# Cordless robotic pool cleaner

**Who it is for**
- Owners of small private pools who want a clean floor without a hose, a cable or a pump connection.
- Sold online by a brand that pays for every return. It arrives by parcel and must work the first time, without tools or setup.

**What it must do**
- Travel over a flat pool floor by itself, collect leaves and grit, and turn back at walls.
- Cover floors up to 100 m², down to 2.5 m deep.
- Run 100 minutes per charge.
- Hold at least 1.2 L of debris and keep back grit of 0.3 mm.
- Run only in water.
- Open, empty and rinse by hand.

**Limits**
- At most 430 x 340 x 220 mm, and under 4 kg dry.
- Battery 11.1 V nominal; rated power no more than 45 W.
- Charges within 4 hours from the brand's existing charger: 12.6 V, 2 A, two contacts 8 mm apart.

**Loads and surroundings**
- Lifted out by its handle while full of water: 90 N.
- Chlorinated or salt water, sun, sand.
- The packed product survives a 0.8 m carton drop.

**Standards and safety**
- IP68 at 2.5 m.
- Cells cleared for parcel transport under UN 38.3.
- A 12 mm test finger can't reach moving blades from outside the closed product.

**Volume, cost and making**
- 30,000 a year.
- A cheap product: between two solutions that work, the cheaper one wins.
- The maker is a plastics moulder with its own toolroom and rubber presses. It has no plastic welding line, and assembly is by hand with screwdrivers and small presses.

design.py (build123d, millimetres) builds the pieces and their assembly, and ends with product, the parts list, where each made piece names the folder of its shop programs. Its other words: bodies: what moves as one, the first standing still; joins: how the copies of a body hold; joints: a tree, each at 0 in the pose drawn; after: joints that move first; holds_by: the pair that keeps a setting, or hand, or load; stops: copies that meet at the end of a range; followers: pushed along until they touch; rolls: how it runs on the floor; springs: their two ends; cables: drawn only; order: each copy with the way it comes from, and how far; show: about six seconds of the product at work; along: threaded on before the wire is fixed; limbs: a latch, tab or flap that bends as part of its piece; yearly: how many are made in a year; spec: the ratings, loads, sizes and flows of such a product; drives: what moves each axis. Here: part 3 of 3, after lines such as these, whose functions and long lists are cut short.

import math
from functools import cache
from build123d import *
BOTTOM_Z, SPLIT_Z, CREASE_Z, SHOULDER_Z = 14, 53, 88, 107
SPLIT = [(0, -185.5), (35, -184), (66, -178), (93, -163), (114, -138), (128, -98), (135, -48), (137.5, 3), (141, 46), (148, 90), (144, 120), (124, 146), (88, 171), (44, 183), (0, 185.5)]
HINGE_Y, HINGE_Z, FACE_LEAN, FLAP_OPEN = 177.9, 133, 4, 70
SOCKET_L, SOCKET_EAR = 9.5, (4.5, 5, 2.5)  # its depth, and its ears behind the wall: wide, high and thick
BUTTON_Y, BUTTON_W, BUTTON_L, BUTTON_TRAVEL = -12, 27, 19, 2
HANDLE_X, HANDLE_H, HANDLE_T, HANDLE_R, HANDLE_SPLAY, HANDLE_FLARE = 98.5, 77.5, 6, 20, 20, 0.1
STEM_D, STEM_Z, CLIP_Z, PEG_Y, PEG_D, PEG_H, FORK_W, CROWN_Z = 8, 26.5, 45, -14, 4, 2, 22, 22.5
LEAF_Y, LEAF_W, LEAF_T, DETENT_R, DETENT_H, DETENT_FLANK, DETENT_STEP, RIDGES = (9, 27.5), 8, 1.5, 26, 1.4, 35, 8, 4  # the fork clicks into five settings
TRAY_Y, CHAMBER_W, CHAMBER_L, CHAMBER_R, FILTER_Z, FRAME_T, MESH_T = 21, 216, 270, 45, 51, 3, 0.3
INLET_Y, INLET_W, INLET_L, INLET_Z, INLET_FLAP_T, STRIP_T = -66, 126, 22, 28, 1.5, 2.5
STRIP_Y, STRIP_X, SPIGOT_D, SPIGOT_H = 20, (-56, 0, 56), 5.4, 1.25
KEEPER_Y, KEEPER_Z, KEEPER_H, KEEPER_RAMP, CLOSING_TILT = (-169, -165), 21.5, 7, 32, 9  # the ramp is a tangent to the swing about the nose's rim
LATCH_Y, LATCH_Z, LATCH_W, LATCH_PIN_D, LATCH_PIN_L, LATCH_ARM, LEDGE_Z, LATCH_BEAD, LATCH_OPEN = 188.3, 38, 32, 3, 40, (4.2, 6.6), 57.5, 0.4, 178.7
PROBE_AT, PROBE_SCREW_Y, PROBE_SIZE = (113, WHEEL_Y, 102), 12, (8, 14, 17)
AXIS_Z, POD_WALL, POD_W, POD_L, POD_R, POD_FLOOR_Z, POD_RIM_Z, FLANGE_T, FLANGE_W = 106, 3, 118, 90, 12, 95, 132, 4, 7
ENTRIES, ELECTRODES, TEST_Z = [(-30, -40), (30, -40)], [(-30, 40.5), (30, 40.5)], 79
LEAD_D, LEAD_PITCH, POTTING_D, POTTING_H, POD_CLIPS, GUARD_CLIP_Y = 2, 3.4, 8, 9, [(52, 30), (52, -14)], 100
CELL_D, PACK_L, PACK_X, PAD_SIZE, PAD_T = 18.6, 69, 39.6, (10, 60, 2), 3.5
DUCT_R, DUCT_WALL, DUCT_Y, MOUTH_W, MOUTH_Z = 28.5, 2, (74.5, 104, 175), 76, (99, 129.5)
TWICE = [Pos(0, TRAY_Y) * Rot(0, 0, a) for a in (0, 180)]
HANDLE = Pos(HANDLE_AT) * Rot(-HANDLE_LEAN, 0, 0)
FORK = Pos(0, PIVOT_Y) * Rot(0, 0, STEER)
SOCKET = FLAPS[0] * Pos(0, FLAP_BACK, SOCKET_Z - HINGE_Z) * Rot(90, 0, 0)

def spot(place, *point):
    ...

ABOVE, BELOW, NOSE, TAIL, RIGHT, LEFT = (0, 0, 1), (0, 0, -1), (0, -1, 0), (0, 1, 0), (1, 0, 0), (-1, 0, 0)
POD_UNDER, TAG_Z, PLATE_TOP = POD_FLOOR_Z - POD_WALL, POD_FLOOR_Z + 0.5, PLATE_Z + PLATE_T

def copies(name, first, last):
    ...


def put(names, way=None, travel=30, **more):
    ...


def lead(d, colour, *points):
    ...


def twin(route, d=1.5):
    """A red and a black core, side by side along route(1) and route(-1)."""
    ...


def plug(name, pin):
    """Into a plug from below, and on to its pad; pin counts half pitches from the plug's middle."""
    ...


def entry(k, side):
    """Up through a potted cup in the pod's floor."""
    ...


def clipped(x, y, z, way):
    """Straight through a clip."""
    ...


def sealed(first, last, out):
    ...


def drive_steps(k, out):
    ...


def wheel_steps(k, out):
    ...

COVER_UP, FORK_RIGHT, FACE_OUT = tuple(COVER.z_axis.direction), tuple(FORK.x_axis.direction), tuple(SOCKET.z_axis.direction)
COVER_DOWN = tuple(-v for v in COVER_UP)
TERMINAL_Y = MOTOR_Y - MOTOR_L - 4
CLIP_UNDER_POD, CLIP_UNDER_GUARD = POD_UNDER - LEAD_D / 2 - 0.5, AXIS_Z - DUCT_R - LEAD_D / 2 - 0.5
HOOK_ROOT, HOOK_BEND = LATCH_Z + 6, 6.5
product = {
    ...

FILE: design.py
    "limbs": [{"name": "latch hook", "of": "Latch-1", "box": [[-LATCH_W, -5, HOOK_ROOT - LATCH_Z], [LATCH_W, 10, 40]], "at": [0, LATCH_Y + sum(LATCH_ARM) / 2, HOOK_ROOT], "axis": LEFT, "range": [0, HOOK_BEND]},
              {"name": "steering leaf", "of": "Fork-1", "box": [[-LEAF_W, LEAF_Y[0] + 2, CROWN_Z - 1], [LEAF_W, LEAF_Y[1] + 1, STEM_Z]], "at": spot(FORK, 0, LEAF_Y[0] + 2, CROWN_Z + LEAF_T / 2), "axis": tuple(-v for v in FORK_RIGHT), "range": [0, 6.5]},
              *[{"name": f"inlet {k}", "of": f"Inlet flap-{k}", "box": [[-INLET_W, -20, -1], [INLET_W, STRIP_Y - 7, 5]], "at": spot(t, 0, INLET_Y + STRIP_Y - 7, INLET_Z + INLET_FLAP_T / 2), "axis": way, "range": [0, 40]}
                for k, t, way in zip((1, 2), TWICE, (LEFT, RIGHT))]],
    "followers": [{"joint": "steering leaf", "between": ["steering leaf", "Tray-1"], "toward": -1}],
    "drives": [{"joint": f"{end} propeller", "by": [f"Motor-{k}", f"Motor shaft-{k}"], "rated": 0.05, "peak": 0.25, "speed": 18000} for k, end in ((1, "nose"), (2, "tail"))],
    "rolls": {"along": NOSE, "wheels": [["right wheel", "Wheel-1"], ["left wheel", "Wheel-2"], ["nose wheel", "Nose wheel-1"]]},
    # Rails: VBAT, 11.1 V, from two protected packs in parallel (J1, J2) through the 4 A fuse F1; VON, 2.2 A, from VBAT through the main switch Q3; +5V, 30 mA, from VON through the regulator U2.
    # The button works SW1 through the boot and turns Q3 on. The controller U1 holds it on through Q4, and drops it at the next press, out of water or on a low battery. Off, nothing draws current.
    # Nose motor: Q1, twin lead to J3. Tail motor: Q2, twin lead to J4. U1 pulses one at a time and holds it to 2.2 A; it changes over when the wheels stop, or after 30 s.
    # A stalled motor takes 10 A, which switches and plugs bear until U1 reads it at the shunts R1 and R2 and cuts it; if that fails, F1 opens within 5 s. There are no brakes or encoders.
    # Charger, 12.6 V 2 A: socket, potted twin lead to J5, and the switches Q5 and Q6, which U1 closes while the packs' thermistors (third core to J1, J2) allow it. R22 and R23 keep the pins at 0 V in water.
    # Electrodes: single leads to J6. Hall probes: potted three-core leads to J7.
    # Leak strip: soldered to the board. Once its contacts are wet, U1 keeps Q1, Q2, Q5 and Q6 open, and stores this until service.
    # Each lead in the pod has 60 mm more, folded away, so that the lid can be lifted to pull the plugs; drawn without it
    "cables": [
        *twin(lambda s: [(spot(SOCKET, 4 * s, 0, -SOCKET_L), TAIL), *clipped(s * LEAD_D / 2, -GUARD_CLIP_Y, CLIP_UNDER_GUARD, TAIL), ((-17 + 1.4 * s, -72, 74), (-0.7, 0.7, 0)), ((-30 + 1.7 * s, -50, 73), TAIL), *entry(0, s),
                         ((-23.5 + s, -34 + s, 117), (0.3, 0.7, 0.6)), *plug("charger", s)], LEAD_D),
        *[lead(LEAD_D, "grey", ((s * (PROBE_AT[0] - PROBE_SIZE[0] / 2), PROBE_AT[1], 92), (-s, 0, 0)), *(p for x, y in POD_CLIPS for p in clipped(s * x, y, CLIP_UNDER_POD, NOSE)),
               *([((41, -39.5, 73), LEFT)] if s > 0 else [((-30, -28, 76), RIGHT), ((18, -39, 73), RIGHT)]), *entry(1, s), ((24, -34 + 1.6 * s, 116), (-0.25, 0.9, 0.6)), *plug("hall", 3 * s)) for s in (1, -1)],
        *[c for e, name in ((-1, "nose motor"), (1, "tail motor")) for c in twin(lambda s: [((s * e * 11.8, e * TERMINAL_Y, AXIS_Z + 1.8), ABOVE), *([((0, e * 3.5, 116), (e, 0, 0))] if s < 0 else []), *plug(name, s * e)])],
        *[c for e, name in ((-1, "left pack"), (1, "right pack")) for c in twin(lambda s: [((e * (PACK_X - 10.2), 12 + 2 * s, 115), (-0.5 * e, 0.8, 0.1)), *plug(name, 2 * s)])],
        *[lead(1, "yellow", ((e * (PACK_X - 10.2), 12, 115), (-0.5 * e, 0.8, 0.1)), *plug(name, 0)) for e, name in ((-1, "left pack"), (1, "right pack"))],
        lead(1.2, "white", ((-19.5, ELECTRODES[0][1], TAG_Z + 0.3), ABOVE), ((-19.5, 32, 117), NOSE), ((-19, 18, 118), NOSE), *plug("water", 1)),
        lead(1.2, "white", ((19.5, ELECTRODES[1][1], TAG_Z + 0.3), ABOVE), ((19.5, 40, 117), ABOVE), ((0, 38, 127), LEFT), ((-14, 27, 121.5), NOSE), ((-17, 15, 119.5), (-0.3, -1, 0)), *plug("water", -1)),
    ],
    "order": [
        put("Tray-1"), put(copies("Scraper", 1, 2), ABOVE, 60), put(copies("Trim plate", 1, 2), ABOVE, 50), put(copies("Washer", 1, 4), ABOVE, 50), put(copies("Plate screw", 1, 4), ABOVE, 50),
        put(copies("Inlet flap", 1, 2), ABOVE, 50), put(copies("Inlet strip", 1, 2), ABOVE, 50), put(copies("Strip screw", 1, 6), ABOVE, 50), put(copies("Drain flap", 1, 2), BELOW),
        {"group": "fork", "steps": [put("Fork-1"), put("Nose wheel-1", BELOW, 40), put("Nose axle-1", FORK_RIGHT), put("Axle clip-1", BELOW, 15)]},
        put("@fork", BELOW, 70), put("Stem clip-1", tuple(-FORK.y_axis.direction), 12),
        *wheel_steps(1, RIGHT), *wheel_steps(2, LEFT),
        {"group": "filter", "steps": [put("Filter mesh-1"), put("Filter frame-1", ABOVE), put("Filter seal-1", BELOW)]}, put("@filter", ABOVE, 90),
        *drive_steps(1, NOSE), *drive_steps(2, TAIL),
        {"group": "board", "steps": [put("Board-1"), put("Push switch-1", ABOVE), put("Leak strip-1", BELOW)]},
        {"group": "lid", "steps": [put("Pod lid-1"), put("Switch boot-1", ABOVE), put("Boot ring-1", ABOVE), put(copies("Ring screw", 1, 2), ABOVE), put("@board", BELOW), put(copies("Board screw", 1, 4), BELOW), put(copies("Pack pad", 1, 2), BELOW)]},
        {"group": "pod", "steps": [
            put("Pod body-1"), *sealed(5, 6, BELOW), put(copies("Electrode", 1, 2), BELOW), *(put(copies(name, 1, 2), ABOVE, 50) for name in ("Electrode washer", "Solder tag", "Electrode nut")), put(copies("Potting", 1, 2), in_place="poured"),
            put("@drive 1", NOSE, 70), put(copies("Cap screw", 1, 4), NOSE), put("@drive 2", TAIL, 70), put(copies("Cap screw", 5, 8), TAIL),
            put(copies("Battery pack", 1, 2), ABOVE, 50), put("Pod seal-1", ABOVE), put("@lid", ABOVE, 60), put(copies("Lid screw", 1, 10), ABOVE), *sealed(7, 7, BELOW), put("Test screw-1", BELOW),
            *(put(f"{name}-{k}", out) for k, out in ((1, NOSE), (2, TAIL)) for name in ("Propeller shim", "Propeller", "Propeller nut"))]},
        {"group": "cover", "steps": [put("Cover-1"), put("Light window-1", COVER_DOWN)]},
        {"group": "top", "steps": [
            put("Shell-1"), put("@cover", COVER_UP), put(copies("Cover screw", 1, 4), COVER_DOWN, 110), put("Handle-1", ABOVE, 60), put(copies("Handle screw", 1, 4), BELOW, 80),
            put("Outlet flap-1", NOSE), put("Outlet flap-2", TAIL), put(["Flap pin-1", "Flap pin-4"], RIGHT, 20), put(["Flap pin-2", "Flap pin-3"], LEFT, 20),
            put(copies("Catch", 1, 2), BELOW, 50), put(copies("Catch screw", 1, 4), BELOW, 60), put(copies("Float", 1, 2), BELOW, 60), put(copies("Washer", 5, 6), BELOW, 50), put(copies("Float screw", 1, 2), BELOW, 50),
            put("Button-1", COVER_DOWN, 120), put("Duct-1", path=[[0, 6, 0], [0, 0, -40], [0, 20, 0], [0, 0, -50]]), put("Duct-2", path=[[0, -6, 0], [0, 0, -40], [0, -20, 0], [0, 0, -50]]),
            put("@pod", BELOW, 110), put(copies("Pod screw", 1, 4), BELOW, 90),
            # Probes and socket come with the pod, on its potted leads
            put(copies("Hall probe", 1, 2), BELOW, 60), put(copies("Probe screw", 1, 4), BELOW, 60), put(["Charging socket-1", *copies("Socket pin", 1, 2)], path=[[-6 * v for v in FACE_OUT], [0, 0, -50]]),
            put("Guard-1", path=[[0, 8.2, 0], [0, 0, -70]]), put("Guard-2", path=[[0, -3, 0], [0, 0, -70]]), put(copies("Guard screw", 1, 4), BELOW, 70)]},
        put("@top", ABOVE, 90, turn={"at": [*SPLIT[0], SPLIT_Z], "axis": RIGHT, "angle": CLOSING_TILT}), put("Latch-1", path=[[0, 0, LATCH_BEAD + 0.15], [0, 30, 0]]), put("Latch pin-1", RIGHT, 60),
    ],
    "show": [
        {"move": {"steering": DETENT_STEP}, "seconds": 0.5},
        {"move": {"button": BUTTON_TRAVEL}, "seconds": 0.2}, {"move": {"button": 0}, "seconds": 0.2},
        {"move": {"tail propeller": 720, "tail flap": FLAP_OPEN, "inlet 1": 35, "inlet 2": 35, "steering": DETENT_STEP + 1}, "seconds": 0.6},
        {"move": {"tail propeller": 3600, "roll": 300}, "seconds": 1.7, "steady": True},
        {"move": {"tail flap": 0, "nose propeller": 720, "nose flap": FLAP_OPEN, "steering": DETENT_STEP}, "seconds": 0.7},
        {"move": {"nose propeller": 3600, "roll": 0}, "seconds": 1.7, "steady": True},
        {"move": {"nose flap": 0, "inlet 1": 0, "inlet 2": 0}, "seconds": 0.5},
        {"move": {"steering": 0}, "seconds": 0.4},
    ],
    "spec": {
        "grams": 3400,
        "size": [305, 380, None], "volts": 11.1, "ip": 68,
        "watts": 45, "run_hours": 1.67,
        "loads": [{"on": "Handle-1", "newtons": 90, "way": ABOVE, "at": spot(HANDLE, 0, 0, HANDLE_H - HANDLE_T)}],  # lifted full of water
        "flows": [{"of": "water", "bar": 0.02, "in": [0, TRAY_Y + INLET_Y, BOTTOM_Z + 4], "out": [0, s * (DUCT_Y[2] - 4), 114], "open": {f"{end} flap": FLAP_OPEN, "inlet 1": 40, "inlet 2": 40}} for s, end in ((-1, "nose"), (1, "tail"))],
    },
}
